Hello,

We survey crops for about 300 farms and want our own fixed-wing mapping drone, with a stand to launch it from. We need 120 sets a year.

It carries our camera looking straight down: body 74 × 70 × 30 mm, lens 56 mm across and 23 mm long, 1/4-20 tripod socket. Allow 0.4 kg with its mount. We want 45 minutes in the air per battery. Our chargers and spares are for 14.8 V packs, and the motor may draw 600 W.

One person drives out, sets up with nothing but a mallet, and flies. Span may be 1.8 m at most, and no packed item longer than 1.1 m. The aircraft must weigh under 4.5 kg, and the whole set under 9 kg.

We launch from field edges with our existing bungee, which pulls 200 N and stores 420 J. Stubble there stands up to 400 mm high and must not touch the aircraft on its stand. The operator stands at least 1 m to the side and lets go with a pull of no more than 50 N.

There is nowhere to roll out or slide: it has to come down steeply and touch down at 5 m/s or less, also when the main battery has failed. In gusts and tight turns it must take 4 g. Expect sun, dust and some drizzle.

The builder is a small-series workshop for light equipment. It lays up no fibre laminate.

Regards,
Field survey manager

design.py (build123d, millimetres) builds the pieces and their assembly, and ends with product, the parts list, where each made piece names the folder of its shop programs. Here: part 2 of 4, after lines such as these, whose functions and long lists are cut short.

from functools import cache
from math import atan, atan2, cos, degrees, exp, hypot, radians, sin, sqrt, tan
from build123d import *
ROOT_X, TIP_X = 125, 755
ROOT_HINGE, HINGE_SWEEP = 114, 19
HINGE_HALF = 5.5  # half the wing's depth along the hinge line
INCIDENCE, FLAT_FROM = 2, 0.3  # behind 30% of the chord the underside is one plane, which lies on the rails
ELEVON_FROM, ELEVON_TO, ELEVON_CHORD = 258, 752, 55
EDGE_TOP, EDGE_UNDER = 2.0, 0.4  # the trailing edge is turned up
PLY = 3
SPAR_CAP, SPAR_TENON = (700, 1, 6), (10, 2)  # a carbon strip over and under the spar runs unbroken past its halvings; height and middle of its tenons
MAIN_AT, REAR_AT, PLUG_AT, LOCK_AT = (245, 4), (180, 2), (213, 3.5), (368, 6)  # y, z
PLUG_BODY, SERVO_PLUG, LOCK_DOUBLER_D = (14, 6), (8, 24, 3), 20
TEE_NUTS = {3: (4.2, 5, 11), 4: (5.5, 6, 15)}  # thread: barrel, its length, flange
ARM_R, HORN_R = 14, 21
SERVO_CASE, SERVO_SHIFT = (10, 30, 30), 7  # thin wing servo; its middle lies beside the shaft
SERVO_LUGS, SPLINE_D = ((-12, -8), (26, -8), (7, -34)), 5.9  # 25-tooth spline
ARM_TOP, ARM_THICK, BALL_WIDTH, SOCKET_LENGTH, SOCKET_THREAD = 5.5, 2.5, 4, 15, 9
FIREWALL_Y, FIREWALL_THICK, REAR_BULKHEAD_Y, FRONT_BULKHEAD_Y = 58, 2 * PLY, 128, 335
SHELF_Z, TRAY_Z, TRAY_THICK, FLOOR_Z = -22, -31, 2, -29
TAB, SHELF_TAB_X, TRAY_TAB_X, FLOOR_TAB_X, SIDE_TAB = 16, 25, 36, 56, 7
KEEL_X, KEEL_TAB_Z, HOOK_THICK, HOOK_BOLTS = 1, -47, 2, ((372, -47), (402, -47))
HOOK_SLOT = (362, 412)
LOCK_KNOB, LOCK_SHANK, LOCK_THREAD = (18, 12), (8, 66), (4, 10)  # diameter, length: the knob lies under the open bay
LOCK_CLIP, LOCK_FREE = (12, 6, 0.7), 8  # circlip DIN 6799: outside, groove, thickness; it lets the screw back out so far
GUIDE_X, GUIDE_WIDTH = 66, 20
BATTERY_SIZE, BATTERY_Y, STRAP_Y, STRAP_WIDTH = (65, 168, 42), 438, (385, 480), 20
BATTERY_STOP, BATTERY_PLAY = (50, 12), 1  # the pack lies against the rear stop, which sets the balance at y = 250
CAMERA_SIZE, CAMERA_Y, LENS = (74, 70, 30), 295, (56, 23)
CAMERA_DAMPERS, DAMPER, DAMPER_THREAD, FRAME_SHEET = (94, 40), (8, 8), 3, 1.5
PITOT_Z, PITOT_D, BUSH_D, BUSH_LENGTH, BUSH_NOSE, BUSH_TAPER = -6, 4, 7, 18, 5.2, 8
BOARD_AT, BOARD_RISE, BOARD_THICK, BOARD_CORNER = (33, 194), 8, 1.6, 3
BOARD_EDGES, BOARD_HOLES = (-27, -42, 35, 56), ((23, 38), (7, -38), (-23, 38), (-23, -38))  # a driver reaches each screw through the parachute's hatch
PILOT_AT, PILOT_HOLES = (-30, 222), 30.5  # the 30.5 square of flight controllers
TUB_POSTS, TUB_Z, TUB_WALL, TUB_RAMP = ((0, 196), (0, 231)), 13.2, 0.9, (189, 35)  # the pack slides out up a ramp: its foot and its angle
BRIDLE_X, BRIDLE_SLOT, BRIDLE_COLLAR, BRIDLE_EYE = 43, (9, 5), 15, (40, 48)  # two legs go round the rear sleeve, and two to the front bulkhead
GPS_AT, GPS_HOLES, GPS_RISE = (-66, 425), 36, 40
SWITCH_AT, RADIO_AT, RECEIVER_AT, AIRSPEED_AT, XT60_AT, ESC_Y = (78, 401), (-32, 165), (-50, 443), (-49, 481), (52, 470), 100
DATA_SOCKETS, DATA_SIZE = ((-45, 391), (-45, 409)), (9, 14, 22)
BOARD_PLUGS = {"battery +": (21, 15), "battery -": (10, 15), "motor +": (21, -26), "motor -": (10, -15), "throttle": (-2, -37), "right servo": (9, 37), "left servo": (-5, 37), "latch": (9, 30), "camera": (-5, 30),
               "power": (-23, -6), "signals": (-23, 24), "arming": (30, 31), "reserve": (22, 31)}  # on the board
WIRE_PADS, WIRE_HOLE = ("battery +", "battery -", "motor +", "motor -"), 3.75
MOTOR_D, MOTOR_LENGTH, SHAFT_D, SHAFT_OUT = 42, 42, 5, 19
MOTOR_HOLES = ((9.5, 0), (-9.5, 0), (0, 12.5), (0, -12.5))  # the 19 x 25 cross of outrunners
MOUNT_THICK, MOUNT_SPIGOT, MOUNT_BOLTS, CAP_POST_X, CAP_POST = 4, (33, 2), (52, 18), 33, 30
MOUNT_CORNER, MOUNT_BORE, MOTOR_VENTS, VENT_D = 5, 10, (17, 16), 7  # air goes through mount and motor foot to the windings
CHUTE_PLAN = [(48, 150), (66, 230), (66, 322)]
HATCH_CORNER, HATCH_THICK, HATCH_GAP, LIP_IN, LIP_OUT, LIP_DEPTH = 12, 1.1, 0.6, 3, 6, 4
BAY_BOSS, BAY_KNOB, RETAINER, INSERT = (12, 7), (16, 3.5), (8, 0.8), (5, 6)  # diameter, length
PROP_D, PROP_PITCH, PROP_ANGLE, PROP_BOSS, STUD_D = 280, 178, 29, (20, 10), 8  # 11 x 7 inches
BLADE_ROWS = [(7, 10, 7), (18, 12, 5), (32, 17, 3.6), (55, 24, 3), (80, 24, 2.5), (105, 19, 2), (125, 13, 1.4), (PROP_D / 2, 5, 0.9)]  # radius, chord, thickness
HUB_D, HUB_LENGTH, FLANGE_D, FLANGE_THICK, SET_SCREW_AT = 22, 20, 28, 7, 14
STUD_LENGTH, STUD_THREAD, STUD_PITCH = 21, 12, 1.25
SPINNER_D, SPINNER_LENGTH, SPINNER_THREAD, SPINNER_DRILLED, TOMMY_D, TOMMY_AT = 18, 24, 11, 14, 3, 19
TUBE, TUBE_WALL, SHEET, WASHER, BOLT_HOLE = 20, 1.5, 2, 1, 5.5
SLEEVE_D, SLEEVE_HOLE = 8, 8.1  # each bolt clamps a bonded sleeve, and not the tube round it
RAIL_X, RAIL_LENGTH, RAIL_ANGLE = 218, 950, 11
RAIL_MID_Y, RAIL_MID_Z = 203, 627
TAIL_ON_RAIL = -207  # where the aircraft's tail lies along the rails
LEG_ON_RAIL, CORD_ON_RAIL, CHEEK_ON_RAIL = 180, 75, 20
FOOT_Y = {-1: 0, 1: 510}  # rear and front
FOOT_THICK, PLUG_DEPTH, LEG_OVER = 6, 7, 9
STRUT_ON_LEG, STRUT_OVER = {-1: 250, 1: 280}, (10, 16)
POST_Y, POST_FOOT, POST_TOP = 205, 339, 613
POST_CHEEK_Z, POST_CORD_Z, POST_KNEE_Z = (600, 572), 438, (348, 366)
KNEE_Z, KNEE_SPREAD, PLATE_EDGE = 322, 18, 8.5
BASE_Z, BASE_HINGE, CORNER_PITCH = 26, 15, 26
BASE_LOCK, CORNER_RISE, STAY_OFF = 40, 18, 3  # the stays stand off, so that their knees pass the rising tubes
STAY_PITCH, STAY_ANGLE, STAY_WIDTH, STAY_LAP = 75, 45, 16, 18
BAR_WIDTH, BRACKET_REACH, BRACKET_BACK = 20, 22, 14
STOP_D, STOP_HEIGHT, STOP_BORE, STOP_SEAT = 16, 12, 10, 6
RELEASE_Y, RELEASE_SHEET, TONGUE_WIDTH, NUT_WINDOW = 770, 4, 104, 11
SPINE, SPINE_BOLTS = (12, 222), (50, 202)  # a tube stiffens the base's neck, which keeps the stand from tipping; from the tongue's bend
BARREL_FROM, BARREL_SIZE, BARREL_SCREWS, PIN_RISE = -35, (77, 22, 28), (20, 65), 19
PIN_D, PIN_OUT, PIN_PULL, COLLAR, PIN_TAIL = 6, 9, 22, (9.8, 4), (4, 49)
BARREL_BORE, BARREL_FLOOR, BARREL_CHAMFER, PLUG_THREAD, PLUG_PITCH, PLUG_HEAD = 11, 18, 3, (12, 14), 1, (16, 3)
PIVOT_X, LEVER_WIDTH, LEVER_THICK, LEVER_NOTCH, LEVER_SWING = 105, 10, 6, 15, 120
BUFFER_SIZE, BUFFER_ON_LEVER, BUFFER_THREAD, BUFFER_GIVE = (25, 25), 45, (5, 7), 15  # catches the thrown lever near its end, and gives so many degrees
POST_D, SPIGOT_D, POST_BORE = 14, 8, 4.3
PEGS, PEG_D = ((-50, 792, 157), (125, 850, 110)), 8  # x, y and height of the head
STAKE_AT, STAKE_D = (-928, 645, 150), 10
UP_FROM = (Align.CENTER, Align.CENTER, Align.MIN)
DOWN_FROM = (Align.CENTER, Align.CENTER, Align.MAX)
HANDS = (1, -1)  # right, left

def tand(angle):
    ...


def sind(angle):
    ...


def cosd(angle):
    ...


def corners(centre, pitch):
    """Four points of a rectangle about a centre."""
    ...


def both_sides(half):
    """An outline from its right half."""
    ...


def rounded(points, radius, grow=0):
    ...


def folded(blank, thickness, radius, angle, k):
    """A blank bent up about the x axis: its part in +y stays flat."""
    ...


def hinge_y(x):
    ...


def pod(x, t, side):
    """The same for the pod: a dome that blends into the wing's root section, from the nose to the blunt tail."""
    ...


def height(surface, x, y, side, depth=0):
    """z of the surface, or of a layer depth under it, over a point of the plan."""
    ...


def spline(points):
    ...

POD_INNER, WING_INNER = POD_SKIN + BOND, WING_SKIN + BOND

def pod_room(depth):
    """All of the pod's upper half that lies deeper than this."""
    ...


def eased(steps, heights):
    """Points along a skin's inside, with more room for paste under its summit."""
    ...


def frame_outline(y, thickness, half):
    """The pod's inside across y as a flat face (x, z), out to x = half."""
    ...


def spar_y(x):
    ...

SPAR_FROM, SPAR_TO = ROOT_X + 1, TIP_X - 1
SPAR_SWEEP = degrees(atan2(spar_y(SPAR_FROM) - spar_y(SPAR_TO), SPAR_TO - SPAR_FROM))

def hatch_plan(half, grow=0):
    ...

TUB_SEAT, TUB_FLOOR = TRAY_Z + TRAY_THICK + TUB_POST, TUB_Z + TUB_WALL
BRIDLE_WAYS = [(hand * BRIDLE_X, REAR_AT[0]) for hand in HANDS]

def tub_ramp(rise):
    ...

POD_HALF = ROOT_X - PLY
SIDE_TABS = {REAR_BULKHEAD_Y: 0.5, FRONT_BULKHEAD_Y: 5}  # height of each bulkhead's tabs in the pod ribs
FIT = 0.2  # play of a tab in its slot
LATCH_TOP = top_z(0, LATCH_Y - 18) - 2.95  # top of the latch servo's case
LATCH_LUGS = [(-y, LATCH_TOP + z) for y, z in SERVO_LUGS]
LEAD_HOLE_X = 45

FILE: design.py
def make_firewall():
    """One of its two plies."""
    outline = frame_outline(FIREWALL_Y, FIREWALL_THICK, 76)
    with BuildPart() as wall:
        with BuildSketch():
            add(outline)
            Circle((MOUNT_SPIGOT[0] + FIT) / 2, mode=Mode.SUBTRACT)
            with Locations(*[(hand * LEAD_HOLE_X, 0) for hand in HANDS]):
                SlotOverall(32, 14, mode=Mode.SUBTRACT)
            with Locations(*[(hand * SHELF_TAB_X, SHELF_Z + PLY / 2) for hand in HANDS]):
                Rectangle(TAB + FIT, PLY + FIT, mode=Mode.SUBTRACT)
        extrude(amount=PLY)
        with Locations(*corners((0, 0), MOUNT_BOLTS)):
            Hole((TEE_NUTS[3][0] + 0.1) / 2)
    return wall.part


def make_rear_bulkhead():
    outline = frame_outline(REAR_BULKHEAD_Y, PLY, POD_HALF)
    with BuildPart() as bulkhead:
        with BuildSketch():
            add(outline)
            with Locations((0, SIDE_TABS[REAR_BULKHEAD_Y])):
                Rectangle(2 * ROOT_X, SIDE_TAB)
            add(rounded(both_sides([(62, -15), (98, -7), (98, 8), (60, 25), (22, 38)]), 5), mode=Mode.SUBTRACT)
            with Locations(*[(hand * SHELF_TAB_X, SHELF_Z + PLY / 2) for hand in HANDS]):
                Rectangle(TAB + FIT, PLY + FIT, mode=Mode.SUBTRACT)
            with Locations(*[(hand * TRAY_TAB_X, TRAY_Z + TRAY_THICK / 2) for hand in HANDS]):
                Rectangle(TAB + FIT, TRAY_THICK + FIT, mode=Mode.SUBTRACT)
        extrude(amount=PLY)
    return bulkhead.part


def make_front_bulkhead():
    outline = frame_outline(FRONT_BULKHEAD_Y, PLY, POD_HALF)
    with BuildPart() as bulkhead:
        with BuildSketch():
            add(outline)
            with Locations((0, SIDE_TABS[FRONT_BULKHEAD_Y])):
                Rectangle(2 * ROOT_X, SIDE_TAB)
            for hand in HANDS:
                add(rounded([(hand * x, z) for x, z in ((38, -21), (92, -21), (110, -6), (110, 15), (74, 34), (38, 38))], 5), mode=Mode.SUBTRACT)
                add(rounded([(hand * x, z) for x, z in ((12, -56), (36, -53), (58, -46), (58, -38), (12, -38))], 2), mode=Mode.SUBTRACT)
            with Locations((0, -3)):
                RectangleRounded(56, 36, 6, mode=Mode.SUBTRACT)
            with Locations((-SERVO_SHIFT, LATCH_TOP - SERVO_CASE[2] - 0.3)):  # the latch servo stands in this notch
                Rectangle(SERVO_CASE[1] + 0.6, 50, align=(Align.CENTER, Align.MIN), mode=Mode.SUBTRACT)
            with Locations(*[(hand * BRIDLE_EYE[0], BRIDLE_EYE[1]) for hand in HANDS]):
                Circle(1.75, mode=Mode.SUBTRACT)
            with Locations(*LATCH_LUGS):
                Circle(1.2, mode=Mode.SUBTRACT)
            with Locations(*[(hand * TRAY_TAB_X, TRAY_Z + TRAY_THICK / 2) for hand in HANDS]):
                Rectangle(TAB + FIT, TRAY_THICK + FIT, mode=Mode.SUBTRACT)
            with Locations(*[(hand * (FLOOR_TAB_X + TAB / 2), FLOOR_Z + PLY / 2) for hand in HANDS]):
                Rectangle(TAB + FIT, PLY + FIT, mode=Mode.SUBTRACT)
            with Locations((KEEL_X + PLY / 2, KEEL_TAB_Z)):
                Rectangle(PLY + FIT, TAB + FIT, mode=Mode.SUBTRACT)
        extrude(amount=PLY)
    return bulkhead.part


def make_controller_shelf():
    rear, front = FIREWALL_Y + FIREWALL_THICK, REAR_BULKHEAD_Y
    with BuildPart() as shelf:
        with BuildSketch():
            Polygon(*both_sides([(36, rear), (44, (rear + front) / 2), (44, front)]), align=None)
            with Locations(*[(hand * SHELF_TAB_X, FIREWALL_Y + PLY) for hand in HANDS]):
                Rectangle(TAB, REAR_BULKHEAD_Y - FIREWALL_Y, align=(Align.CENTER, Align.MIN))
            with Locations(*[(hand * 16, 100) for hand in HANDS]):
                RectangleRounded(22, 22, 5, mode=Mode.SUBTRACT)
        extrude(amount=PLY)
    return shelf.part


CAMERA_POSTS = corners((0, CAMERA_Y), CAMERA_DAMPERS)
PILOT_POSTS = corners(PILOT_AT, (PILOT_HOLES, PILOT_HOLES))
BOARD_POSTS = [(BOARD_AT[0] + x, BOARD_AT[1] + y) for x, y in BOARD_HOLES]
TRAY_HOLES = [*CAMERA_POSTS, *PILOT_POSTS, *BOARD_POSTS, *TUB_POSTS]
TRAY_RELIEF = 2  # radius of the notch that the cutter takes beside each tab
TRAY_HOLE, TRAY_NUT = 4.2, (4.3, 5.6, 1.5)  # broaching nuts stay in the tray when a damper is changed: shank, body, height of each


def make_tray():
    rear, front = REAR_BULKHEAD_Y + PLY, FRONT_BULKHEAD_Y
    with BuildPart() as tray:
        with BuildSketch():
            Polygon(*both_sides([(52, rear), (62, rear + 20), (62, front - 80), (56, front)]), align=None)
            with Locations(*[(hand * TRAY_TAB_X, REAR_BULKHEAD_Y) for hand in HANDS]):
                Rectangle(TAB, front + PLY - REAR_BULKHEAD_Y, align=(Align.CENTER, Align.MIN))
            with Locations(*[(hand * (TRAY_TAB_X + way * (TAB / 2 + TRAY_RELIEF)), y) for hand in HANDS for way in HANDS for y in (rear, front)]):
                Circle(TRAY_RELIEF, mode=Mode.SUBTRACT)
            with Locations((0, CAMERA_Y)):
                Circle(LENS[0] / 2 + 4, mode=Mode.SUBTRACT)
            with Locations(BOARD_AT):
                RectangleRounded(34, 60, 6, mode=Mode.SUBTRACT)
            with Locations(*TRAY_HOLES):
                Circle(TRAY_HOLE / 2, mode=Mode.SUBTRACT)
        extrude(amount=TRAY_THICK)
    return tray.part


GPS_POSTS = [(GPS_AT[0], GPS_AT[1] + way * GPS_HOLES / 2) for way in HANDS]


BATTERY_STOP_Y = (BATTERY_Y - BATTERY_SIZE[1] / 2 - PLY, BATTERY_Y + BATTERY_SIZE[1] / 2 + BATTERY_PLAY)  # their rear faces
STOP_TABS = (-15, 15)


def make_battery_stop():
    with BuildPart() as stop:
        with BuildSketch() as face:
            Rectangle(*BATTERY_STOP, align=(Align.CENTER, Align.MIN))
            fillet(face.vertices().group_by(Axis.Y)[-1], 4)
            with Locations(*[(x, 0) for x in STOP_TABS]):
                Rectangle(TAB, 2 * PLY)
        extrude(amount=PLY)
    return stop.part


def make_lock_guide():
    rise = LOCK_AT[1] - FLOOR_Z - PLY
    with BuildPart() as guide:
        with BuildSketch():
            Rectangle(GUIDE_WIDTH, rise, align=(Align.CENTER, Align.MIN))
            Rectangle(TAB, 2 * PLY)
            with Locations((0, rise)):
                Circle(GUIDE_WIDTH / 2)
                Circle(LOCK_SHANK[0] / 2 + 0.25, mode=Mode.SUBTRACT)
        extrude(amount=PLY)
    return guide.part


# The lock screw runs inward along z from its shoulder on the pod's rib
LOCK_LENGTH, LOCK_GROOVE = LOCK_SHANK[1] + LOCK_KNOB[1], (POD_HALF - GUIDE_X - PLY - LOCK_FREE - 1, 1)  # where the groove begins, and its width
LOCK_PROFILE = [(LOCK_THREAD[0] / 2 - 0.6, -LOCK_THREAD[1]), (LOCK_THREAD[0] / 2, 0.6 - LOCK_THREAD[1]), (LOCK_THREAD[0] / 2, 0), (LOCK_SHANK[0] / 2 - 0.3, 0), (LOCK_SHANK[0] / 2, 0.3), (LOCK_SHANK[0] / 2, LOCK_SHANK[1]),
                (LOCK_KNOB[0] / 2 - 1, LOCK_SHANK[1]), (LOCK_KNOB[0] / 2, LOCK_SHANK[1] + 1), (LOCK_KNOB[0] / 2, LOCK_LENGTH - 1), (LOCK_KNOB[0] / 2 - 1, LOCK_LENGTH)]


def make_lock_screw():
    with BuildPart() as screw:  # the knob's knurl is left off
        with BuildSketch(Plane.XZ):
            Polygon((0, -LOCK_THREAD[1]), *LOCK_PROFILE, (0, LOCK_LENGTH), align=None)
            with Locations((LOCK_CLIP[1] / 2, LOCK_GROOVE[0])):
                Rectangle(LOCK_SHANK[0], LOCK_GROOVE[1], align=(Align.MIN, Align.MIN), mode=Mode.SUBTRACT)
        revolve(axis=Axis.Z)
    return screw.part


def make_battery_floor():
    rear = FRONT_BULKHEAD_Y + PLY
    with BuildPart() as floor:
        with BuildSketch():
            Polygon(*both_sides([(86, rear), (86, 420), (66, 485), (42, 526), (30, 531)]), align=None)
            with Locations(*[(hand * (FLOOR_TAB_X + TAB / 2), rear) for hand in HANDS]):
                Rectangle(TAB, 2 * PLY)
            with Locations(*[(hand * (BATTERY_SIZE[0] / 2 + 1.5), y) for hand in HANDS for y in STRAP_Y]):
                Rectangle(PLY, STRAP_WIDTH + 2, mode=Mode.SUBTRACT)
            for (y, _), long in zip(HOOK_BOLTS, (20, 68)):  # a key and a spanner reach the hook's screws through these
                with Locations(*[(hand * 17, y - 10) for hand in HANDS]):
                    RectangleRounded(23, long, 5, align=(Align.CENTER, Align.MIN), mode=Mode.SUBTRACT)
            with Locations(*[(hand * (GUIDE_X + PLY / 2), LOCK_AT[0]) for hand in HANDS]):
                Rectangle(PLY + FIT, TAB + FIT, mode=Mode.SUBTRACT)
            with Locations(*[(x, y + PLY / 2) for x in STOP_TABS for y in BATTERY_STOP_Y]):
                Rectangle(TAB + FIT, PLY + FIT, mode=Mode.SUBTRACT)
            with Locations(*GPS_POSTS):
                Circle(1.7, mode=Mode.SUBTRACT)
            with Locations(SWITCH_AT):
                Circle(3.6, mode=Mode.SUBTRACT)
        extrude(amount=PLY)
    return floor.part


def make_keel():
    rear, front = FRONT_BULKHEAD_Y + PLY, 526
    steps = [rear + (front - rear) * k / 8 for k in range(9)]
    belly = eased(steps, [height(pod, KEEL_X + PLY, y, -1, POD_INNER) for y in steps])
    with BuildPart() as keel:
        with BuildSketch():
            with BuildLine():
                Spline(*belly)
                Polyline(belly[-1], (front, FLOOR_Z), (rear, FLOOR_Z), belly[0])
            make_face()
            with Locations((rear, KEEL_TAB_Z)):
                Rectangle(2 * PLY, TAB)
            with Locations(*[(y, FLOOR_Z) for y in STRAP_Y]):
                Rectangle(STRAP_WIDTH + 2, 4, mode=Mode.SUBTRACT)
            with Locations(*HOOK_BOLTS):
                Circle(2.25, mode=Mode.SUBTRACT)
            with Locations((445, -44)):
                SlotOverall(40, 14, mode=Mode.SUBTRACT)
        extrude(amount=PLY)
    return keel.part


def make_tow_hook():
    """Open to the rear, so that the tow ring drops off by itself."""
    rear, front = HOOK_SLOT
    with BuildPart() as hook:
        with BuildSketch():
            add(rounded([(rear + 2, -39), (rear + 2, -60), (front - 18, -60), (front - 18, -73), (rear + 14, -75), (rear + 14, -81), (front - 8, -81), (front - 2, -66), (front - 2, -39)], 2.5))
            with Locations(*HOOK_BOLTS):
                Circle(2.25, mode=Mode.SUBTRACT)
        extrude(amount=HOOK_THICK)
    return hook.part


CAMERA_BEND = (FRAME_SHEET, FRAME_SHEET, 90, 0.38)  # thickness, radius, angle, k
CAMERA_HALF_BEND = radians(90) * FRAME_SHEET * (1 + CAMERA_BEND[3]) / 2
CAMERA_ON_FRAME = CAMERA_HALF_BEND - FRAME_SHEET + CAMERA_SIZE[1] / 2  # the lens's place on the blank


def camera_frame_blank():
    socket = -CAMERA_HALF_BEND - (CAMERA_SIZE[2] / 2 - FRAME_SHEET)
    with BuildSketch() as blank:
        with Locations((0, CAMERA_ON_FRAME + 3)):
            RectangleRounded(CAMERA_DAMPERS[0] + 10, LENS[0] + 6, 5)
        with Locations((0, socket - 9)):
            RectangleRounded(44, 40, 5, align=(Align.CENTER, Align.MIN))
        with Locations((0, CAMERA_ON_FRAME)):
            Circle(LENS[0] / 2 + 0.5, mode=Mode.SUBTRACT)
        with Locations(*corners((0, CAMERA_ON_FRAME), CAMERA_DAMPERS)):
            Circle(1.7, mode=Mode.SUBTRACT)
        with Locations((0, socket)):  # 1/4-20 tripod screw
            Circle(3.4, mode=Mode.SUBTRACT)
    return blank.sketch


def make_camera_frame():
    return folded(camera_frame_blank(), *CAMERA_BEND)


def make_power_board():
    left, rear, right, front = BOARD_EDGES
    with BuildPart() as board:
        with BuildSketch():
            with Locations((left, rear)):
                RectangleRounded(right - left, front - rear, BOARD_CORNER, align=(Align.MIN, Align.MIN))
            with Locations(*BOARD_HOLES):
                Circle(1.6, mode=Mode.SUBTRACT)
            with Locations(*[BOARD_PLUGS[pad] for pad in WIRE_PADS]):
                Circle(WIRE_HOLE / 2, mode=Mode.SUBTRACT)
        extrude(amount=BOARD_THICK)
    return board.part


# ---------------------------------------------------------------- propeller drive; z points aft
MOUNT_OUTLINE = [(0, -18), (MOUNT_BOLTS[0] / 2 + 4, -14), (CAP_POST_X + 6, 0), (MOUNT_BOLTS[0] / 2 + 4, 14), (0, 18)]  # with its motor it passes through the open tail


def make_motor_mount():
    with BuildPart() as mount:
        extrude(rounded([*MOUNT_OUTLINE, *[(-x, y) for x, y in MOUNT_OUTLINE[3:0:-1]]], MOUNT_CORNER), MOUNT_THICK)
        Cylinder(MOUNT_SPIGOT[0] / 2, MOUNT_SPIGOT[1], align=DOWN_FROM)
        Hole(MOUNT_BORE / 2)
        with Locations(*MOTOR_HOLES, *corners((0, 0), MOUNT_BOLTS)):
            Hole(1.7)
        with Locations(*corners((0, 0), MOTOR_VENTS)):
            Hole(VENT_D / 2)
        with Locations(*[(hand * CAP_POST_X, 0) for hand in HANDS]):  # M3
            Hole(1.5)
    return mount.part


HUB_SEAT = HUB_LENGTH + FLANGE_THICK
HUB_BORE_DEPTH = SHAFT_OUT + 2
HUB_PROFILE = [(HUB_D / 2 - 0.5, 0), (HUB_D / 2, 0.5), (HUB_D / 2, HUB_LENGTH - 1), (FLANGE_D / 2, HUB_LENGTH + 2), (FLANGE_D / 2, HUB_SEAT - 0.5), (FLANGE_D / 2 - 0.5, HUB_SEAT),
               (STUD_D / 2, HUB_SEAT), (STUD_D / 2, HUB_SEAT + STUD_LENGTH - 1), (STUD_D / 2 - 1, HUB_SEAT + STUD_LENGTH)]


def make_hub():
    with BuildPart() as hub:
        with BuildSketch(Plane.XZ):
            Polygon((SHAFT_D / 2, 0), *HUB_PROFILE, (0, HUB_SEAT + STUD_LENGTH), (0, HUB_BORE_DEPTH + 1.4), (SHAFT_D / 2, HUB_BORE_DEPTH), align=None)
        revolve(axis=Axis.Z)
        with Locations(Pos(0, 0, SET_SCREW_AT) * Rot(0, 90, 0)):  # M4 set screw
            Cylinder(2, HUB_D, align=UP_FROM, mode=Mode.SUBTRACT)
    return hub.part


SPINNER_TIP, SPINNER_BARREL, SPINNER_ARC = 3, 8, 26  # radius of its flat tip, length of its barrel, radius of its flank


def make_spinner_nut():
    with BuildPart() as nut:
        with BuildSketch(Plane.XZ):
            with BuildLine():
                Polyline((SPINNER_TIP, SPINNER_LENGTH), (0, SPINNER_LENGTH), (0, SPINNER_DRILLED + 2), (3.4, SPINNER_DRILLED), (3.4, SPINNER_THREAD), (STUD_D / 2, SPINNER_THREAD), (STUD_D / 2, 0), (SPINNER_D / 2, 0), (SPINNER_D / 2, SPINNER_BARREL))
                RadiusArc((SPINNER_D / 2, SPINNER_BARREL), (SPINNER_TIP, SPINNER_LENGTH), -SPINNER_ARC)
            make_face()
        revolve(axis=Axis.Z)
        with Locations(Pos(0, 0, TOMMY_AT) * Rot(0, 90, 0)):
            Cylinder(TOMMY_D / 2, SPINNER_D, mode=Mode.SUBTRACT)
    return nut.part


# ---------------------------------------------------------------- stand
RAILS = Pos(0, RAIL_MID_Y, RAIL_MID_Z) * Rot(RAIL_ANGLE, 0, 0)
AIRCRAFT = RAILS * Pos(0, TAIL_ON_RAIL, TUBE / 2 + (HINGE_HALF - hinge_y(RAIL_X + TUBE / 2) * tand(INCIDENCE)) * cosd(INCIDENCE)) * Rot(INCIDENCE, 0, 0)
LEG_X = RAIL_X + TUBE + WASHER
ENDS = (-1, 1)  # rear, front
STAY_RUN = 2 * STAY_PITCH * cosd(STAY_ANGLE)
STAY_RISE = 2 * STAY_PITCH * sind(STAY_ANGLE)


def on_rail(along):
    """y, z of a point on the rails' centre line."""
    return tuple((RAILS * Pos(0, along, 0)).position)[1:]


def leg_lean(end):
    """How far a pair of legs leans back."""
    y, z = on_rail(end * LEG_ON_RAIL)
    return degrees(atan2(FOOT_Y[end] - y, z))


def leg_frame(end):
    """Between the feet of a pair of legs, z up along them."""
    lift = TUBE / 2 * abs(sind(leg_lean(end)))
    return Pos(0, FOOT_Y[end] - lift * tand(leg_lean(end)), lift) * Rot(leg_lean(end), 0, 0)


def leg_pivot(end):
    return (Vector(0, *on_rail(end * LEG_ON_RAIL)) - leg_frame(end).position).length


def strut_ends(end):
    return Vector(0, POST_Y + end * KNEE_SPREAD, KNEE_Z), (leg_frame(end) * Pos(0, 0, STRUT_ON_LEG[end])).position


def leg_sizes(end):
    across = [z - FOOT_THICK for z in (STRUT_ON_LEG[end], leg_pivot(end))]
    return leg_pivot(end) - FOOT_THICK + LEG_OVER, across, [BASE_Z + rise - FOOT_THICK for rise in (0, CORNER_RISE, STAY_RISE)], round(RAIL_ANGLE - leg_lean(end))


def strut_sizes(end):
    knee, leg = strut_ends(end)
    return (leg - knee).length + sum(STRUT_OVER), [STRUT_OVER[0], STRUT_OVER[0] + (leg - knee).length], [], 0


# Each stop touches the root tail's trailing edge
STOP_ON_RAIL = (RAILS.inverse() * AIRCRAFT * Pos(RAIL_X, hinge_y(RAIL_X) - ELEVON_CHORD - STOP_D / 2 / cosd(HINGE_SWEEP), EDGE_TOP)).position.Y
RAIL_HOLES = [end * along for along in (LEG_ON_RAIL, CORD_ON_RAIL, CHEEK_ON_RAIL) for end in ENDS]
BASE_FROM, BASE_TO = BASE_HINGE - TUBE / 2, LEG_X - CORNER_PITCH + TUBE / 2  # the corners of a base tube swing clear of its twin and of the leg

# Square tubes along z: length, holes along x, holes along y, mitre of the far end
TUBES = {
    "Rail": (RAIL_LENGTH, [RAIL_LENGTH / 2 + along for along in RAIL_HOLES], [RAIL_LENGTH / 2 + STOP_ON_RAIL], 0),
    "Rear leg": leg_sizes(-1),
    "Front leg": leg_sizes(1),
    "Post": (POST_TOP - POST_FOOT, [z - POST_FOOT for z in (*POST_KNEE_Z, POST_CORD_Z, *POST_CHEEK_Z)], [], 0),
    "Rear strut": strut_sizes(-1),
    "Front strut": strut_sizes(1),
    "Base tube": (BASE_TO - BASE_FROM, [], [x - BASE_FROM for x in (BASE_HINGE, BASE_LOCK, LEG_X - STAY_RUN, LEG_X - CORNER_PITCH)], 0),
    "Release spine": (SPINE[1] - SPINE[0], [], [y - SPINE[0] for y in SPINE_BOLTS], 0),
}


def cross_holes(x_holes, y_holes):
    return [*[Pos(0, 0, z) * Rot(0, 90, 0) for z in x_holes], *[Pos(0, 0, z) * Rot(90, 0, 0) for z in y_holes]]


def square_tube(length, x_holes, y_holes, mitre):
    with BuildPart() as tube:
        with BuildSketch():
            Rectangle(TUBE, TUBE)
            Rectangle(TUBE - 2 * TUBE_WALL, TUBE - 2 * TUBE_WALL, mode=Mode.SUBTRACT)
        extrude(amount=length + TUBE)
        split(bisect_by=Plane(Pos(0, 0, length) * Rot(mitre, 0, 0)), keep=Keep.BOTTOM)
        with Locations(*cross_holes(x_holes, y_holes)):
            Cylinder(SLEEVE_HOLE / 2, 2 * TUBE, mode=Mode.SUBTRACT)
    return tube.part


def make_rail():
    return square_tube(*TUBES["Rail"])


def make_rear_leg():
    return square_tube(*TUBES["Rear leg"])


def make_front_leg():
    return square_tube(*TUBES["Front leg"])


def make_post():
    return square_tube(*TUBES["Post"])


def make_rear_strut():
    return square_tube(*TUBES["Rear strut"])


def make_front_strut():
    return square_tube(*TUBES["Front strut"])


def make_base_tube():
    return square_tube(*TUBES["Base tube"])


def make_release_spine():
    return square_tube(*TUBES["Release spine"])


CHEEK_HOLES = [on_rail(CHEEK_ON_RAIL), on_rail(-CHEEK_ON_RAIL), *[(POST_Y, z) for z in reversed(POST_CHEEK_Z)]]
KNEE_HOLES = [*[(POST_Y + end * KNEE_SPREAD, KNEE_Z) for end in ENDS], *[(POST_Y, z) for z in reversed(POST_KNEE_Z)]]
CORNER_HOLES = [(CORNER_PITCH, 0), (0, CORNER_RISE), (0, 0)]


def gusset(holes):
    """A three-cornered plate round its first three holes; its origin is the third."""
    holes = [(y - holes[2][0], z - holes[2][1]) for y, z in holes]
    with BuildPart() as plate:
        with BuildSketch():
            Polygon(*holes[:3], align=None)
            offset(amount=PLATE_EDGE)
            with Locations(*holes):
                Circle(BOLT_HOLE / 2, mode=Mode.SUBTRACT)
        extrude(amount=SHEET)
    return plate.part


def make_post_cheek():
    return gusset(CHEEK_HOLES)


def make_knee_plate():
    return gusset(KNEE_HOLES)


def flat_link(start, end, width, holes, corner):
    with BuildPart() as link:
        with BuildSketch():
            with Locations((start, 0)):
                RectangleRounded(end - start, width, corner, align=(Align.MIN, Align.CENTER))
            with Locations(*[(x, 0) for x in holes]):
                Circle(BOLT_HOLE / 2, mode=Mode.SUBTRACT)
        extrude(amount=SHEET)
    return link.part


def make_corner_plate():
    return gusset(CORNER_HOLES)


def make_hinge_plate():
    with BuildPart() as plate:
        with BuildSketch():
            with Locations((0, -5)):
                RectangleRounded(2 * BASE_HINGE + TUBE, TUBE + 10, 4)
            RectangleRounded(2 * BASE_LOCK + TUBE, TUBE, 4)
            with Locations(*[(hand * x, 0) for x in (BASE_HINGE, BASE_LOCK) for hand in HANDS]):
                Circle(BOLT_HOLE / 2, mode=Mode.SUBTRACT)
        extrude(amount=SHEET)
    return plate.part


def make_stay():
    return flat_link(-PLATE_EDGE, STAY_PITCH + STAY_LAP, STAY_WIDTH, (0, STAY_PITCH), 6)


BRACKET_BEND = (SHEET, SHEET, 90, 0.38)
BRACKET_HALF_BEND = radians(90) * SHEET * (1 + BRACKET_BEND[3]) / 2
BRACKET_BOLT = BRACKET_HALF_BEND - 1.5 * SHEET + BRACKET_BACK  # the knee bolts' line on the blank
BRACKET_FACE = RAIL_X - TUBE / 2 - SHEET
BAR_REACH = BRACKET_FACE - BRACKET_REACH
BAR_Z = sum(POST_KNEE_Z) / 2
KNEE_PITCH = POST_KNEE_Z[1] - POST_KNEE_Z[0]


def cross_bracket_blank():
    eye = -BRACKET_HALF_BEND - (BRACKET_REACH - 2 * SHEET)
    with BuildSketch() as blank:
        with Locations((0, eye - PLATE_EDGE)):
            RectangleRounded(KNEE_PITCH + 2 * PLATE_EDGE, BRACKET_BOLT - eye + 2 * PLATE_EDGE, 4, align=(Align.CENTER, Align.MIN))
        with Locations(*[(way * KNEE_PITCH / 2, BRACKET_BOLT) for way in HANDS], (0, eye)):
            Circle(BOLT_HOLE / 2, mode=Mode.SUBTRACT)
    return blank.sketch


def make_cross_bracket():
    return folded(cross_bracket_blank(), *BRACKET_BEND)


def make_cross_bar():
    return flat_link(-STAY_LAP, BAR_REACH + PLATE_EDGE, BAR_WIDTH, (0, BAR_REACH), 4)


def make_rail_stop():
    with BuildPart() as stop:
        Cylinder(STOP_D / 2, STOP_HEIGHT, align=UP_FROM)
        chamfer(stop.edges().sort_by(Axis.Z)[-1], 1)
        with Locations((0, 0, STOP_HEIGHT)):
            CounterBoreHole(BOLT_HOLE / 2, STOP_BORE / 2, STOP_HEIGHT - STOP_SEAT)
    return stop.part


# ---------------------------------------------------------------- launch release
BASE_BEND = (RELEASE_SHEET, 5, 90 - round(leg_lean(1), 1), 0.43)
BASE_HALF_BEND = radians(BASE_BEND[2]) * (BASE_BEND[1] + BASE_BEND[3] * RELEASE_SHEET) / 2
TONGUE_HOLE = (leg_frame(1) * Pos(0, TUBE / 2 + SHEET, BASE_Z)).position  # on the face of the front hinge plate
BASE_OUTER_R = BASE_BEND[1] + RELEASE_SHEET
TONGUE_RISE = (TONGUE_HOLE.Z - BASE_OUTER_R * (1 - cosd(BASE_BEND[2]))) / sind(BASE_BEND[2])
BASE_Y = TONGUE_HOLE.Y + TONGUE_RISE * cosd(BASE_BEND[2]) + BASE_OUTER_R * sind(BASE_BEND[2]) - BASE_HALF_BEND  # the bend line
PIVOT = (PIVOT_X, RELEASE_Y - (PIN_D + LEVER_WIDTH) / 2)
BUFFER_ASIDE = (LEVER_WIDTH + BUFFER_SIZE[0]) / 2
BUFFER_AT = tuple((Pos(*PIVOT) * Rot(0, 0, -LEVER_SWING) * Pos(-BUFFER_ON_LEVER, BUFFER_ASIDE)).position)[:2]
LEVER_BACK = 360 - LEVER_SWING - 2 * degrees(atan2(BUFFER_ASIDE, BUFFER_ON_LEVER))  # turned back, it meets the buffer's other side
LEVER_RANGE = [-LEVER_BACK - BUFFER_GIVE, LEVER_SWING + BUFFER_GIVE]
BARREL_FEET = [(BARREL_FROM + x, RELEASE_Y) for x in BARREL_SCREWS]
SPINE_FEET = [(0, BASE_Y + y) for y in SPINE_BOLTS]
SUNK_HOLES = [(x, y - BASE_Y, *sizes) for points, sizes in (((*BARREL_FEET, PIVOT), (4.5, 9.2)), ((BUFFER_AT, *SPINE_FEET), (BOLT_HOLE, 11.4))) for x, y in points]  # x, y, hole, countersink
POST_HEIGHT = PIN_RISE - LEVER_THICK / 2
SPIGOT_HEIGHT = LEVER_THICK + 0.3


def release_base_blank():
    y, top, half = RELEASE_Y - BASE_Y, -BASE_HALF_BEND - TONGUE_RISE, TONGUE_WIDTH / 2
    (left_x, left_y, _), (right_x, right_y, _) = PEGS
    beside_buffer = [(BUFFER_AT[0] + 15, BUFFER_AT[1] - BASE_Y + way * 12) for way in ENDS]
    outline = [(half, top - TUBE / 2), (half, 20), (12, 70), (12, y - 50), (40, y - 36), (right_x - 8, y - 36), *beside_buffer, (right_x + 14, right_y - BASE_Y + 14), (right_x - 14, right_y - BASE_Y + 14), (right_x - 35, y + 14),
               (-20, y + 14), (left_x + 8, left_y - BASE_Y + 14), (left_x - 14, left_y - BASE_Y + 14), (left_x - 14, left_y - BASE_Y - 14), (-12, y - 40), (-12, 70), (-half, 20), (-half, top - TUBE / 2)]
    with BuildSketch() as blank:
        add(rounded(outline, 6))
        for x, d in ((BASE_HINGE, NUT_WINDOW), (BASE_LOCK, BOLT_HOLE)):
            with Locations(*[(hand * x, top) for hand in HANDS]):
                Circle(d / 2, mode=Mode.SUBTRACT)
        with Locations(*[(x, at - BASE_Y) for x, at, _ in PEGS]):
            Circle(PEG_D / 2 + 0.25, mode=Mode.SUBTRACT)
    return blank.sketch


def make_release_base():
    with BuildPart() as base:
        add(folded(release_base_blank(), *BASE_BEND))
        for x, y, d, sink in SUNK_HOLES:
            with Locations(Pos(x, y, 0) * Rot(180, 0, 0)):
                CounterSinkHole(d / 2, sink / 2, RELEASE_SHEET, 90)
    return base.part


BORE_DEPTH = BARREL_SIZE[0] - BARREL_FLOOR
PLUG_TAPPED = PLUG_THREAD[1] + 3
FOOT_TAPPED, FOOT_DRILLED = 8, 11
SAFETY_AT, SAFETY_D, SAFETY_DEPTH = (BARREL_SIZE[0] - 8, 3.2), 3, 15  # the safety pin lies in a ring groove, however the release pin has turned
SAFETY_HOLE, SAFETY_GROOVE = SAFETY_D + 0.1, (3.2, 3.4)  # the groove's root and width

def make_release_barrel():
    with BuildPart() as barrel:
        Box(*BARREL_SIZE, align=(Align.MIN, Align.CENTER, Align.MIN))
        chamfer(barrel.edges().filter_by(Axis.X).group_by(Axis.Z)[-1], BARREL_CHAMFER)
        with Locations(Pos(0, 0, PIN_RISE) * Rot(0, 90, 0)):
            Cylinder(PLUG_THREAD[0] / 2, PLUG_TAPPED, align=UP_FROM, mode=Mode.SUBTRACT)  # M12 x 1
            Cylinder(BARREL_BORE / 2, BORE_DEPTH, align=UP_FROM, mode=Mode.SUBTRACT)
            Cylinder(PIN_D / 2, BARREL_SIZE[0], align=UP_FROM, mode=Mode.SUBTRACT)
        with Locations(*[(x, 0, 0) for x in BARREL_SCREWS]):  # M4
            Cylinder(2, FOOT_TAPPED, align=UP_FROM, mode=Mode.SUBTRACT)
            Cylinder(1.65, FOOT_DRILLED, align=UP_FROM, mode=Mode.SUBTRACT)
        with Locations((*SAFETY_AT, BARREL_SIZE[2])):
            Hole(SAFETY_HOLE / 2, depth=SAFETY_DEPTH)
    return barrel.part


# The pin runs along z from its collar's face; the spring's guide ends the pull against the plug
PIN_NOSE = BARREL_FLOOR + PIN_OUT
PIN_GUIDE = BORE_DEPTH - PLUG_THREAD[1] - PIN_PULL
PIN_LENGTH = PIN_GUIDE + PIN_TAIL[1]
PIN_R = (PIN_D - 0.05) / 2
PIN_PROFILE = [(PIN_TAIL[0] / 2 - 0.5, -PIN_LENGTH), (PIN_TAIL[0] / 2, 0.5 - PIN_LENGTH), (PIN_TAIL[0] / 2, -PIN_GUIDE), (PIN_D / 2 + 0.5, -PIN_GUIDE), (PIN_D / 2 + 0.5, -COLLAR[1]), (COLLAR[0] / 2, -COLLAR[1]),
               (COLLAR[0] / 2, 0), (PIN_R, 0), (PIN_R, PIN_NOSE - 1), (PIN_R - 1, PIN_NOSE)]
GROOVE_AT, LANYARD_AT, LANYARD_D = SAFETY_AT[0] - BORE_DEPTH, 4 - PIN_LENGTH, 2
RELEASE_SPRING = (0.7, 9, 16, 62)  # wire, outside, active coils, free length
SPRING_FITTED = BORE_DEPTH - PLUG_THREAD[1] - COLLAR[1]


def make_release_pin():
    with BuildPart() as pin:
        with BuildSketch(Plane.XZ):
            Polygon((0, -PIN_LENGTH), *PIN_PROFILE, (0, PIN_NOSE), align=None)
            with Locations((SAFETY_GROOVE[0] / 2, GROOVE_AT)):
                Rectangle(PIN_D, SAFETY_GROOVE[1], align=(Align.MIN, Align.CENTER), mode=Mode.SUBTRACT)
        revolve(axis=Axis.Z)
        with Locations(Pos(0, 0, LANYARD_AT) * Rot(0, 90, 0)):
            Cylinder(LANYARD_D / 2, 10, mode=Mode.SUBTRACT)
    return pin.part


def make_release_spring():
    wire, outer, *_ = RELEASE_SPRING
    with BuildPart() as spring:
        Cylinder(outer / 2, SPRING_FITTED, align=UP_FROM)
        Hole(outer / 2 - wire)
    return spring.part


PLUG_BORE, PLUG_RELIEF = PIN_TAIL[0] + 0.2, (10.5, 2)


def make_barrel_plug():
    r = PLUG_THREAD[0] / 2
    with BuildPart() as plug:
        with BuildSketch(Plane.XZ):
            Polygon((PLUG_BORE / 2, -PLUG_HEAD[1]), (PLUG_HEAD[0] / 2, -PLUG_HEAD[1]), (PLUG_HEAD[0] / 2, 0), (PLUG_RELIEF[0] / 2, 0), (PLUG_RELIEF[0] / 2, PLUG_RELIEF[1]), (r, PLUG_RELIEF[1]),
                    (r, PLUG_THREAD[1] - 0.7), (r - 0.7, PLUG_THREAD[1]), (PLUG_BORE / 2, PLUG_THREAD[1]), align=None)
        revolve(axis=Axis.Z)
    return plug.part


def make_release_lever():
    reach = PIVOT_X - (BARREL_FROM + BARREL_SIZE[0] + 1)
    with BuildPart() as lever:
        with BuildSketch():
            with Locations((-reach, 0)):
                RectangleRounded(reach, LEVER_WIDTH, 1.5, align=(Align.MIN, Align.CENTER))
            Circle(9)
            with Locations((-LEVER_NOTCH, -LEVER_WIDTH / 2 - 3)):  # the cord's seat
                Circle(4.5, mode=Mode.SUBTRACT)
            Circle(SPIGOT_D / 2 + 0.125, mode=Mode.SUBTRACT)
        extrude(amount=LEVER_THICK)
    return lever.part


def make_lever_post():
    with BuildPart() as post:
        Cylinder(POST_D / 2, POST_HEIGHT, align=UP_FROM)
        Cylinder(SPIGOT_D / 2, POST_HEIGHT + SPIGOT_HEIGHT, align=UP_FROM)
        Hole(POST_BORE / 2)
    return post.part


# ---------------------------------------------------------------- standard parts
HEADS = {"cap": {2: (3.8, 2), 3: (5.5, 3), 4: (7, 4), 5: (8.5, 5)}, "button": {3: (5.7, 1.65), 5: (9.5, 2.75)}, "pan": {2.2: (4.2, 1.8)}}
NUTS = {2: (4, 1.6, 1.6), 3: (5.5, 2.4, 4), 4: (7, 3.2, 5), 5: (8, 4.7, 6.2), 7: (10, 2, 2)}  # across flats, height of the hexagon, whole height


@cache
def make_screw(kind, d, length):
    across, high = HEADS[kind][d]
    with BuildPart() as screw:
        Cylinder(across / 2, high, align=UP_FROM)
        (chamfer if kind == "cap" else fillet)(screw.edges().sort_by(Axis.Z)[-1], high * (0.1 if kind == "cap" else 0.7))
        Cylinder(d / 2, length, align=DOWN_FROM)
        if kind == "pan":
            chamfer(screw.edges().sort_by(Axis.Z)[0], d * 0.4)
        with BuildSketch(Plane.XY.offset(high)):
            RegularPolygon(d * 0.38, 6)
        extrude(amount=-high / 2, mode=Mode.SUBTRACT)
    return screw.part


@cache
def make_sunk_screw(d, length):
    with BuildPart() as screw:
        Cone(d / 2, 1.12 * d, 0.62 * d, align=DOWN_FROM)
        Cylinder(d / 2, length, align=DOWN_FROM)
        with BuildSketch():
            RegularPolygon(0.36 * d, 6)
        extrude(amount=-1.5, mode=Mode.SUBTRACT)
    return screw.part


@cache
def make_nut(d, collar=0):
    flats, high, whole = NUTS[d]
    with BuildPart() as nut:
        with BuildSketch():
            RegularPolygon(flats / 2, 6, major_radius=False)
        extrude(amount=high)
        Cylinder(flats * 0.45, whole + collar, align=UP_FROM)
        Hole(d / 2)
    return nut.part


@cache
def make_ring(outer, bore, length):
    """Washers, spacers, sleeves and tubes; with no bore, pins and glass."""
    with BuildPart() as ring:
        Cylinder(outer / 2, length, align=UP_FROM)
        if bore:
            Hole(bore / 2)
    return ring.part


def make_spar_cap():
    with BuildPart() as cap:
        Box(*SPAR_CAP)
    return cap.part


def make_hanging_rod(d, length):
    """Set screw and threaded rod."""
    with BuildPart() as rod:
        Cylinder(d / 2, length, align=DOWN_FROM)
        chamfer(rod.edges().sort_by(Axis.Z)[0], d * 0.12)
    return rod.part


def socket_length(joiner):
    return joiner[1] / 2 - ROOT_X + 3


def make_socket(joiner):
    with BuildPart() as socket:
        Cylinder(joiner[0] / 2 + 1, socket_length(joiner), align=UP_FROM)
        Cylinder(joiner[0] / 2 + 0.05, socket_length(joiner) - 2.5, align=UP_FROM, mode=Mode.SUBTRACT)
    return socket.part


STUD, LONG_STUD, STANDOFF_THREAD = 6, 8, 7  # M3, on standoffs and dampers


def make_standoff(length, stud=STUD):
    with BuildPart() as standoff:
        with BuildSketch():
            RegularPolygon(2.75, 6, major_radius=False)
        extrude(amount=length)
        Cylinder(1.5, stud, align=DOWN_FROM)
        with Locations((0, 0, length)):
            Hole(1.5, depth=min(length - 3, STANDOFF_THREAD))
    return standoff.part


def make_damper():
    with BuildPart() as damper:
        Cylinder(DAMPER[0] / 2, DAMPER[1], align=UP_FROM)
        with Locations((0, 0, DAMPER[1] / 2)):
            Torus(DAMPER[0] / 2 + 2, 2.8, mode=Mode.SUBTRACT)
        Cylinder(1.5, STUD, align=DOWN_FROM)
        with Locations((0, 0, DAMPER[1])):
            Hole(1.5, depth=DAMPER_THREAD)
    return damper.part


def make_knurled_screw(d, length, head):
    with BuildPart() as screw:
        Cylinder(head[0] / 2, head[1], align=UP_FROM)
        with PolarLocations(head[0] / 2, 18):
            Cylinder(0.6, head[1], align=UP_FROM, mode=Mode.SUBTRACT)
        Cylinder(d / 2, length, align=DOWN_FROM)
    return screw.part


def make_tee_nut(d):
    barrel, length, flange = TEE_NUTS[d]
    with BuildPart() as nut:  # its prongs are left off
        Cylinder(flange / 2, 1, align=UP_FROM)
        Cylinder(barrel / 2, length, align=DOWN_FROM)
        Hole(d / 2)
    return nut.part


def make_wing_nut():
    with BuildPart() as nut:  # DIN 315, M5
        Cone(5, 4, 6.5, align=UP_FROM)
        with BuildSketch(Plane.XZ):
            Polygon(*both_sides([(4, 2), (10, 6), (12.5, 11.5), (8.5, 13), (3.5, 6.5)]), align=None)
        extrude(amount=1, both=True)
        Hole(2.5)
    return nut.part


def make_safety_pin():
    with BuildPart() as pin:
        Cylinder(SAFETY_D / 2, SAFETY_DEPTH, align=DOWN_FROM)
        chamfer(pin.edges().sort_by(Axis.Z)[0], 0.6)
        Cylinder(SAFETY_D, 5, align=UP_FROM)
        with Locations(Pos(0, 0, 13) * Rot(90, 0, 0)):
            Torus(10, 0.8)
    return pin.part


def make_tray_nut():
    shank, body, high = TRAY_NUT
    with BuildPart() as nut:  # its knurl, which cuts into the laminate, is left off
        Cylinder(body / 2, high, align=UP_FROM)
        Cylinder(shank / 2, high, align=DOWN_FROM)
        Hole(1.5)
    return nut.part


def make_insert():
    with BuildPart() as insert:  # M4, set with heat
        Cylinder(INSERT[0] / 2, INSERT[1], align=DOWN_FROM)
        Hole(2)
    return insert.part


def make_circlip():
    outside, groove, thick = LOCK_CLIP
    with BuildPart() as clip:
        with BuildSketch():
            Circle(outside / 2)
            Circle(groove / 2, mode=Mode.SUBTRACT)
            Rectangle(outside, 0.88 * groove, align=(Align.MAX, Align.CENTER), mode=Mode.SUBTRACT)
        extrude(amount=thick)
    return clip.part


def make_buffer():
    with BuildPart() as buffer:
        Cylinder(BUFFER_SIZE[0] / 2, BUFFER_SIZE[1], align=UP_FROM)
        fillet(buffer.edges().sort_by(Axis.Z)[-1], 2)
        Cylinder(BUFFER_THREAD[0] / 2, BUFFER_THREAD[1], align=UP_FROM, mode=Mode.SUBTRACT)
    return buffer.part


CONTACT_PITCH, CONTACT_PIN, CONTACT_PAD = 4, 1.2, 3.4


def make_root_connector(pins):
    """Sprung pins land on flat pads, so the halves may meet a millimetre off line."""
    with BuildPart() as plug:
        Box(*PLUG_BODY, 11, align=UP_FROM)
        with Locations((0, 0, PLY)):
            Box(PLUG_BODY[0] + 5, PLUG_BODY[1] + 2, 1.5, align=UP_FROM)
        with GridLocations(CONTACT_PITCH, 0, 3, 1):  # the pins are drawn as they sit, pressed in by 1.5
            Cylinder((CONTACT_PIN if pins else CONTACT_PAD) / 2, 1, mode=Mode.ADD if pins else Mode.SUBTRACT)
    return plug.part


def make_tube_plug(thick):
    with BuildPart() as plug:  # its ribs are drawn as they sit, pressed to the tube's bore
        Box(TUBE, TUBE, thick, align=DOWN_FROM)
        chamfer(plug.edges().filter_by(Axis.Z), 1)
        Box(TUBE - 2 * TUBE_WALL, TUBE - 2 * TUBE_WALL, PLUG_DEPTH, align=UP_FROM)
        Box(TUBE - 7, TUBE - 7, PLUG_DEPTH, align=UP_FROM, mode=Mode.SUBTRACT)
    return plug.part


BOBBIN = (13, 7)


def make_cord_bobbin():
    with BuildPart() as bobbin:
        Cylinder(BOBBIN[0] / 2, BOBBIN[1], align=UP_FROM)
        with Locations((0, 0, BOBBIN[1] / 2)):
            Torus(BOBBIN[0] / 2, 2.5, mode=Mode.SUBTRACT)
        Hole(2.65)
    return bobbin.part


def make_peg(high):
    """Forged tent peg with an eye and a hook."""
    with BuildPart() as peg:  # drawn down to the road; 90 more are driven in
        with BuildSketch(Plane.XZ):
            Polygon((0, 0), (6, 0), (6, -14), (PEG_D / 2, -20), (PEG_D / 2, -high), (0, -high), align=None)
        revolve(axis=Axis.Z)
        with BuildSketch(Plane.XZ):
            add(rounded([(0, -6), (24, -8), (27, -62), (21, -62), (18, -36), (0, -36)], 2))
            with Locations((12, -21)):
                Circle(6.5, mode=Mode.SUBTRACT)
        extrude(amount=2.5, both=True)
    return peg.part


def make_stake(high):
    """Leads the lanyard along the road."""
    with BuildPart() as stake:  # drawn down to the road; 100 more are driven in
        with BuildSketch(Plane.XZ):
            Polygon((0, 0), (8, 0), (8, -5), (STAKE_D / 2, -7), (STAKE_D / 2, -high), (0, -high), align=None)
        revolve(axis=Axis.Z)
        with Locations(Pos(0, 0, -14) * Rot(0, 90, 0)):
            Cylinder(2.5, 20, mode=Mode.SUBTRACT)
    return stake.part


# ---------------------------------------------------------------- bought units
def spline_section():
    return [((SPLINE_D / 2 - 0.25 * (k % 2)) * cosd(7.2 * k), (SPLINE_D / 2 - 0.25 * (k % 2)) * sind(7.2 * k)) for k in range(50)]


def make_servo_case():
    with BuildPart() as case:
        with Locations((0, SERVO_SHIFT, 0)):
            Box(*SERVO_CASE, align=DOWN_FROM)
        fillet(case.edges().filter_by(Axis.X), 1.5)
        with BuildSketch(Plane.YZ):
            with Locations(*SERVO_LUGS):
                RectangleRounded(9, 9, 2.5)
                Circle(1.2, mode=Mode.SUBTRACT)
        extrude(amount=1, both=True)
        Hole(2.53, depth=6.2)
    return case.part


def make_servo_output():
    with BuildPart() as output:
        with BuildSketch(Plane.XY.offset(0.1)):
            Polygon(*spline_section(), align=None)
        extrude(amount=3.9)
        with Locations((0, 0, 0.1)):
            Cylinder(2.5, 6, align=DOWN_FROM)
        with Locations((0, 0, 4)):
            Hole(1.5, depth=5.5)
    return output.part


def servo_arm(blade, hole=None):
    with BuildPart() as arm:
        with Locations((0, 0, ARM_TOP)):
            Cylinder(4.5, ARM_TOP - 0.5, align=DOWN_FROM)
        extrude(blade.translate((0, 0, ARM_TOP - ARM_THICK)), ARM_THICK)
        with BuildSketch():
            Polygon(*spline_section(), align=None)
        extrude(amount=4, mode=Mode.SUBTRACT)
        Hole(1.6)
        if hole:
            with Locations((hole, 0, 0)):
                Hole(1.1)
    return arm.part


def make_servo_arm():
    return servo_arm(rounded([(0, -4), (ARM_R + 3, -2.6), (ARM_R + 3, 2.6), (0, 4)], 2), ARM_R)


def make_latch_arm():
    return servo_arm(rounded([(-3, -11), (3, -11), (5, -4.5), (18, -3), (18, 3), (5, 4.5), (3, 11), (-3, 11)], 2))


def make_link_ball():
    with BuildPart() as ball:
        Cylinder(2.4, BALL_WIDTH)
        Cylinder(3, 3.1, mode=Mode.SUBTRACT)
        Cylinder(2, BALL_WIDTH)
        Hole(1.05)
    return ball.part


def make_link_socket():
    with BuildPart() as socket:
        Cylinder(3.5, 3)
        with Locations(Rot(0, 90, 0)):
            Cone(1.4, 1.9, SOCKET_LENGTH, align=UP_FROM)
        Hole(2.03)
        with Locations(Pos(SOCKET_LENGTH, 0, 0) * Rot(0, 90, 0)):
            Hole(1, depth=SOCKET_THREAD)
    return socket.part


def make_motor_stator():
    with BuildPart() as stator:
        Cylinder(MOTOR_D / 2 - 1, 6, align=UP_FROM)
        Cylinder(8, MOTOR_LENGTH - 5.5, align=UP_FROM)  # holds the two ball bearings
        with BuildSketch(Plane.XY.offset(11)):
            Circle(17.5)
            with PolarLocations(15, 12):
                Rectangle(8, 1.6, mode=Mode.SUBTRACT)
        extrude(amount=20)
        Hole(SHAFT_D / 2 + 0.02)
        with Locations(*MOTOR_HOLES):
            Cylinder(1.5, 5, align=UP_FROM, mode=Mode.SUBTRACT)
        with Locations(*corners((0, 0), MOTOR_VENTS)):
            Cylinder(VENT_D / 2, 6, align=UP_FROM, mode=Mode.SUBTRACT)
    return stator.part


def make_motor_rotor():
    with BuildPart() as rotor:
        with BuildSketch(Plane.XZ):
            Polygon((0, -1.5), (4, -1.5), (4, -0.1), (SHAFT_D / 2 - 0.01, -0.1), (SHAFT_D / 2 - 0.01, MOTOR_LENGTH - 5.4), (17.9, MOTOR_LENGTH - 5.4), (17.9, 7), (MOTOR_D / 2, 7), (MOTOR_D / 2, MOTOR_LENGTH - 6),
                    (13, MOTOR_LENGTH), (SHAFT_D / 2 - 0.01, MOTOR_LENGTH), (SHAFT_D / 2 - 0.01, MOTOR_LENGTH + SHAFT_OUT), (0, MOTOR_LENGTH + SHAFT_OUT), align=None)
        revolve(axis=Axis.Z)
        with Locations((0, 0, MOTOR_LENGTH - 6)):
            with PolarLocations(14.5, 6):
                Cylinder(2.8, 7, align=UP_FROM, mode=Mode.SUBTRACT)
        with Locations((SHAFT_D / 2 - 0.5, 0, MOTOR_LENGTH + SET_SCREW_AT)):  # flat for the set screw
            Box(2, 6, 7, align=(Align.MIN, Align.CENTER, Align.CENTER), mode=Mode.SUBTRACT)
    return rotor.part


def blade_section(r, chord, thick):
    place = Pos(0, r, PROP_BOSS[1] / 2) * Rot(0, -min(degrees(atan(PROP_PITCH / radians(360) / r)), 2 * r + 5), 0)
    faces = [spline([(-chord / 2 * cosd(a), 0, side * thick / 2 * sind(a)) for a in range(0, 181, 30)]) for side in HANDS]
    return Wire([face.moved(place) for face in faces])


def make_propeller():
    """Turns anticlockwise as seen from behind, so that its drag tightens the nut."""
    blade = Solid.make_loft([blade_section(*row) for row in BLADE_ROWS])
    with BuildPart() as propeller:
        Cylinder(PROP_BOSS[0] / 2, PROP_BOSS[1], align=UP_FROM)
        add([blade, blade.rotate(Axis.Z, 180)])
        Hole(STUD_D / 2 + 0.05)
    return propeller.part


def make_case(size, corner, sockets=()):
    """A cased unit; sockets are (x, y, width along x, width along y) of the keyed plugs on its top."""
    with BuildPart() as case:
        Box(*size, align=UP_FROM)
        fillet(case.edges().filter_by(Axis.Z), corner)
        for x, y, wide, long in sockets:
            with Locations((x, y, size[2])):
                Box(wide, long, 3, align=UP_FROM)
    return case.part


def make_data_socket():
    with BuildPart() as socket:
        add(make_case(DATA_SIZE, 2))
        with BuildSketch(Plane.XY.offset(DATA_SIZE[2])):  # USB Type-C
            SlotOverall(8.4, 2.6, rotation=90)
        extrude(amount=-6.2, mode=Mode.SUBTRACT)
    return socket.part


ESC_SIZE = (68, 32, 11)


def make_motor_controller():
    with BuildPart() as controller:
        Box(*ESC_SIZE, align=UP_FROM)
        with Locations((0, 0, ESC_SIZE[2])):
            with GridLocations(4, 0, 11, 1):
                Box(1.4, ESC_SIZE[1] - 4, 4, align=UP_FROM)
    return controller.part


PILOT_HEIGHT = 11


def make_autopilot():
    with BuildPart() as pilot:
        with BuildSketch():
            RectangleRounded(38, 38, 3.5)
            with GridLocations(PILOT_HOLES, PILOT_HOLES, 2, 2):
                Circle(1.6, mode=Mode.SUBTRACT)
        extrude(amount=1.6)
        Box(22, 22, PILOT_HEIGHT, align=UP_FROM)
        with PolarLocations(15.5, 4):
            with Locations((0, -5.5), (0, 5.5)):
                Box(5, 9, 6, align=UP_FROM)
    return pilot.part


def make_satellite_receiver():
    with BuildPart() as receiver:
        with BuildSketch():
            RectangleRounded(30, GPS_HOLES + 8, 3)
            with GridLocations(0, GPS_HOLES, 1, 2):
                Circle(1.6, mode=Mode.SUBTRACT)
        extrude(amount=1.6)
        Box(25, 25, 6, align=UP_FROM)  # patch antenna
        Box(18, 18, 3, align=DOWN_FROM)
    return receiver.part


PITOT_LENGTH, STATIC_AT, STATIC_NIPPLE = 60, 42, (3, 8)  # the nipple's place and length


def make_pitot():
    """A tube in a tube: the nose hole leads to its tail, and the ring of static holes to the side nipple."""
    with BuildPart() as pitot:
        Cylinder(PITOT_D / 2, PITOT_LENGTH, align=UP_FROM)
        with Locations(Pos(0, 0, STATIC_NIPPLE[0]) * Rot(0, -90, 0)):
            Cylinder(1.25, STATIC_NIPPLE[1], align=UP_FROM)
            with Locations((0, 0, 1.2)):
                Cylinder(0.6, STATIC_NIPPLE[1], align=UP_FROM, mode=Mode.SUBTRACT)
        with BuildSketch(Plane.XY.offset(1)):
            Circle(1.6)
            Circle(1.1, mode=Mode.SUBTRACT)
        extrude(amount=STATIC_AT + 1, mode=Mode.SUBTRACT)
        with Locations(*[Pos(0, 0, STATIC_AT) * Rot(0, 0, turn) * Rot(0, 90, 0) * Pos(0, 0, 1.2) for turn in range(0, 360, 90)]):
            Cylinder(0.4, 2, align=UP_FROM, mode=Mode.SUBTRACT)
        Hole(0.8)
    return pitot.part


def make_battery():
    with BuildPart() as battery:
        Box(*BATTERY_SIZE, align=UP_FROM)
        fillet(battery.edges().filter_by(Axis.Y), 3)
    return battery.part


def make_strap():
    with BuildPart() as strap:
        with BuildSketch(Plane.XZ):
            with Locations((0, (BATTERY_SIZE[2] - PLY) / 2)):
                RectangleRounded(BATTERY_SIZE[0] + 2, BATTERY_SIZE[2] + PLY + 2, 1)
                Rectangle(BATTERY_SIZE[0], BATTERY_SIZE[2] + PLY, mode=Mode.SUBTRACT)
        extrude(amount=STRAP_WIDTH / 2, both=True)
    return strap.part


def make_camera():
    with BuildPart() as camera:
        Box(*CAMERA_SIZE, align=UP_FROM)
        chamfer(camera.edges(), 2)
        Cylinder(LENS[0] / 2, LENS[1], align=DOWN_FROM)
        with Locations((0, 0, -LENS[1])):
            Cone(LENS[0] / 2 - 6, 10, 3, align=UP_FROM, mode=Mode.SUBTRACT)
        with Locations(Pos(0, -CAMERA_SIZE[1] / 2, CAMERA_SIZE[2] / 2) * Rot(90, 0, 0)):  # 1/4-20 tripod socket
            Hole(3.175, depth=6)
    return camera.part


def make_parachute():
    """Canopy, lines, bridle and pilot chute, as packed."""
    with BuildPart() as pack:
        extrude(hatch_plan(CHUTE_PLAN, -LIP_IN - 4).translate((0, 0, TUB_FLOOR)), 60)
        split(bisect_by=tub_ramp(TUB_WALL + 0.1))
        add(pod_room(LIP_DEPTH + 2), mode=Mode.INTERSECT)
        with Locations(*[(x, y, TUB_FLOOR) for x, y in BRIDLE_WAYS]):  # where it lies over the collars
            Box(14, 14, BRIDLE_COLLAR, align=UP_FROM, mode=Mode.SUBTRACT)
    return pack.part


def make_xt60(plug):
    """Along z; its chamfered side is the key."""
    with BuildPart() as half:
        extrude(rounded([(-8, 0), (8, 0), (8, 8), (-8, 8)], 1), 8 if plug else -16)
        extrude(rounded([(-7, 1), (5, 1), (7, 3), (7, 5), (5, 7), (-7, 7)], 0.5), -7, mode=Mode.ADD if plug else Mode.SUBTRACT)
    return half.part


def make_arming_switch():
    with BuildPart() as switch:
        for d, start, end in ((9.5, -14, -PLY), (7, -PLY, 3), (4, 3, 8)):
            with Locations((0, 0, start)):
                Cylinder(d / 2, end - start, align=UP_FROM)
        with Locations((-1.3, 0, -14), (1.3, 0, -14)):
            Box(2, 0.6, 5, align=DOWN_FROM)
    return switch.part


# ---------------------------------------------------------------- places
PLACES, BODIES = {}, {"stand": []}  # each copy's place and body, for the lists of the product
SIDES = {1: "right", -1: "left"}
FLIP = Rot(180, 0, 0)


def copies(name, shape, places, body="stand"):
    for k, place in enumerate(places):
        PLACES[f"{name}-{k + 1}"] = place
        BODIES.setdefault(body if isinstance(body, str) else body[k], []).append(f"{name}-{k + 1}")
    return [place * shape for place in places]


def aboard(name, shape, places=(Location(),), body="aircraft"):
    return copies(name, shape, [AIRCRAFT * place for place in places], body)


def facing(x, y, z, way=1):
    """Own x forward, own z across the product."""
    return Plane((x, y, z), (0, 1, 0), (way, 0, 0)).location


def aft(x, y, z):
    """Own x to the right, own y up, own z to the rear."""
    return Pos(x, y, z) * Rot(90, 0, 0)


def under(place, grip):
    """The nut of a screw that stands at place."""
    return place * Pos(0, 0, -grip) * FLIP


def at_level(points, z):
    return [Pos(x, y, z) for x, y in points]


def both(name):
    return [f"{SIDES[hand]} {name}" for hand in HANDS]


def rib_places(x):
    return [facing(x, 0, 0), facing(-x - PLY, 0, 0)]


def spar_place(hand):
    return Pos(hand * SPAR_FROM, spar_y(SPAR_FROM), 0) * Rot(0, 0, 90 - hand * (90 + SPAR_SWEEP)) * Rot(90, 0, 0) * Pos(0, 0, -PLY / 2)
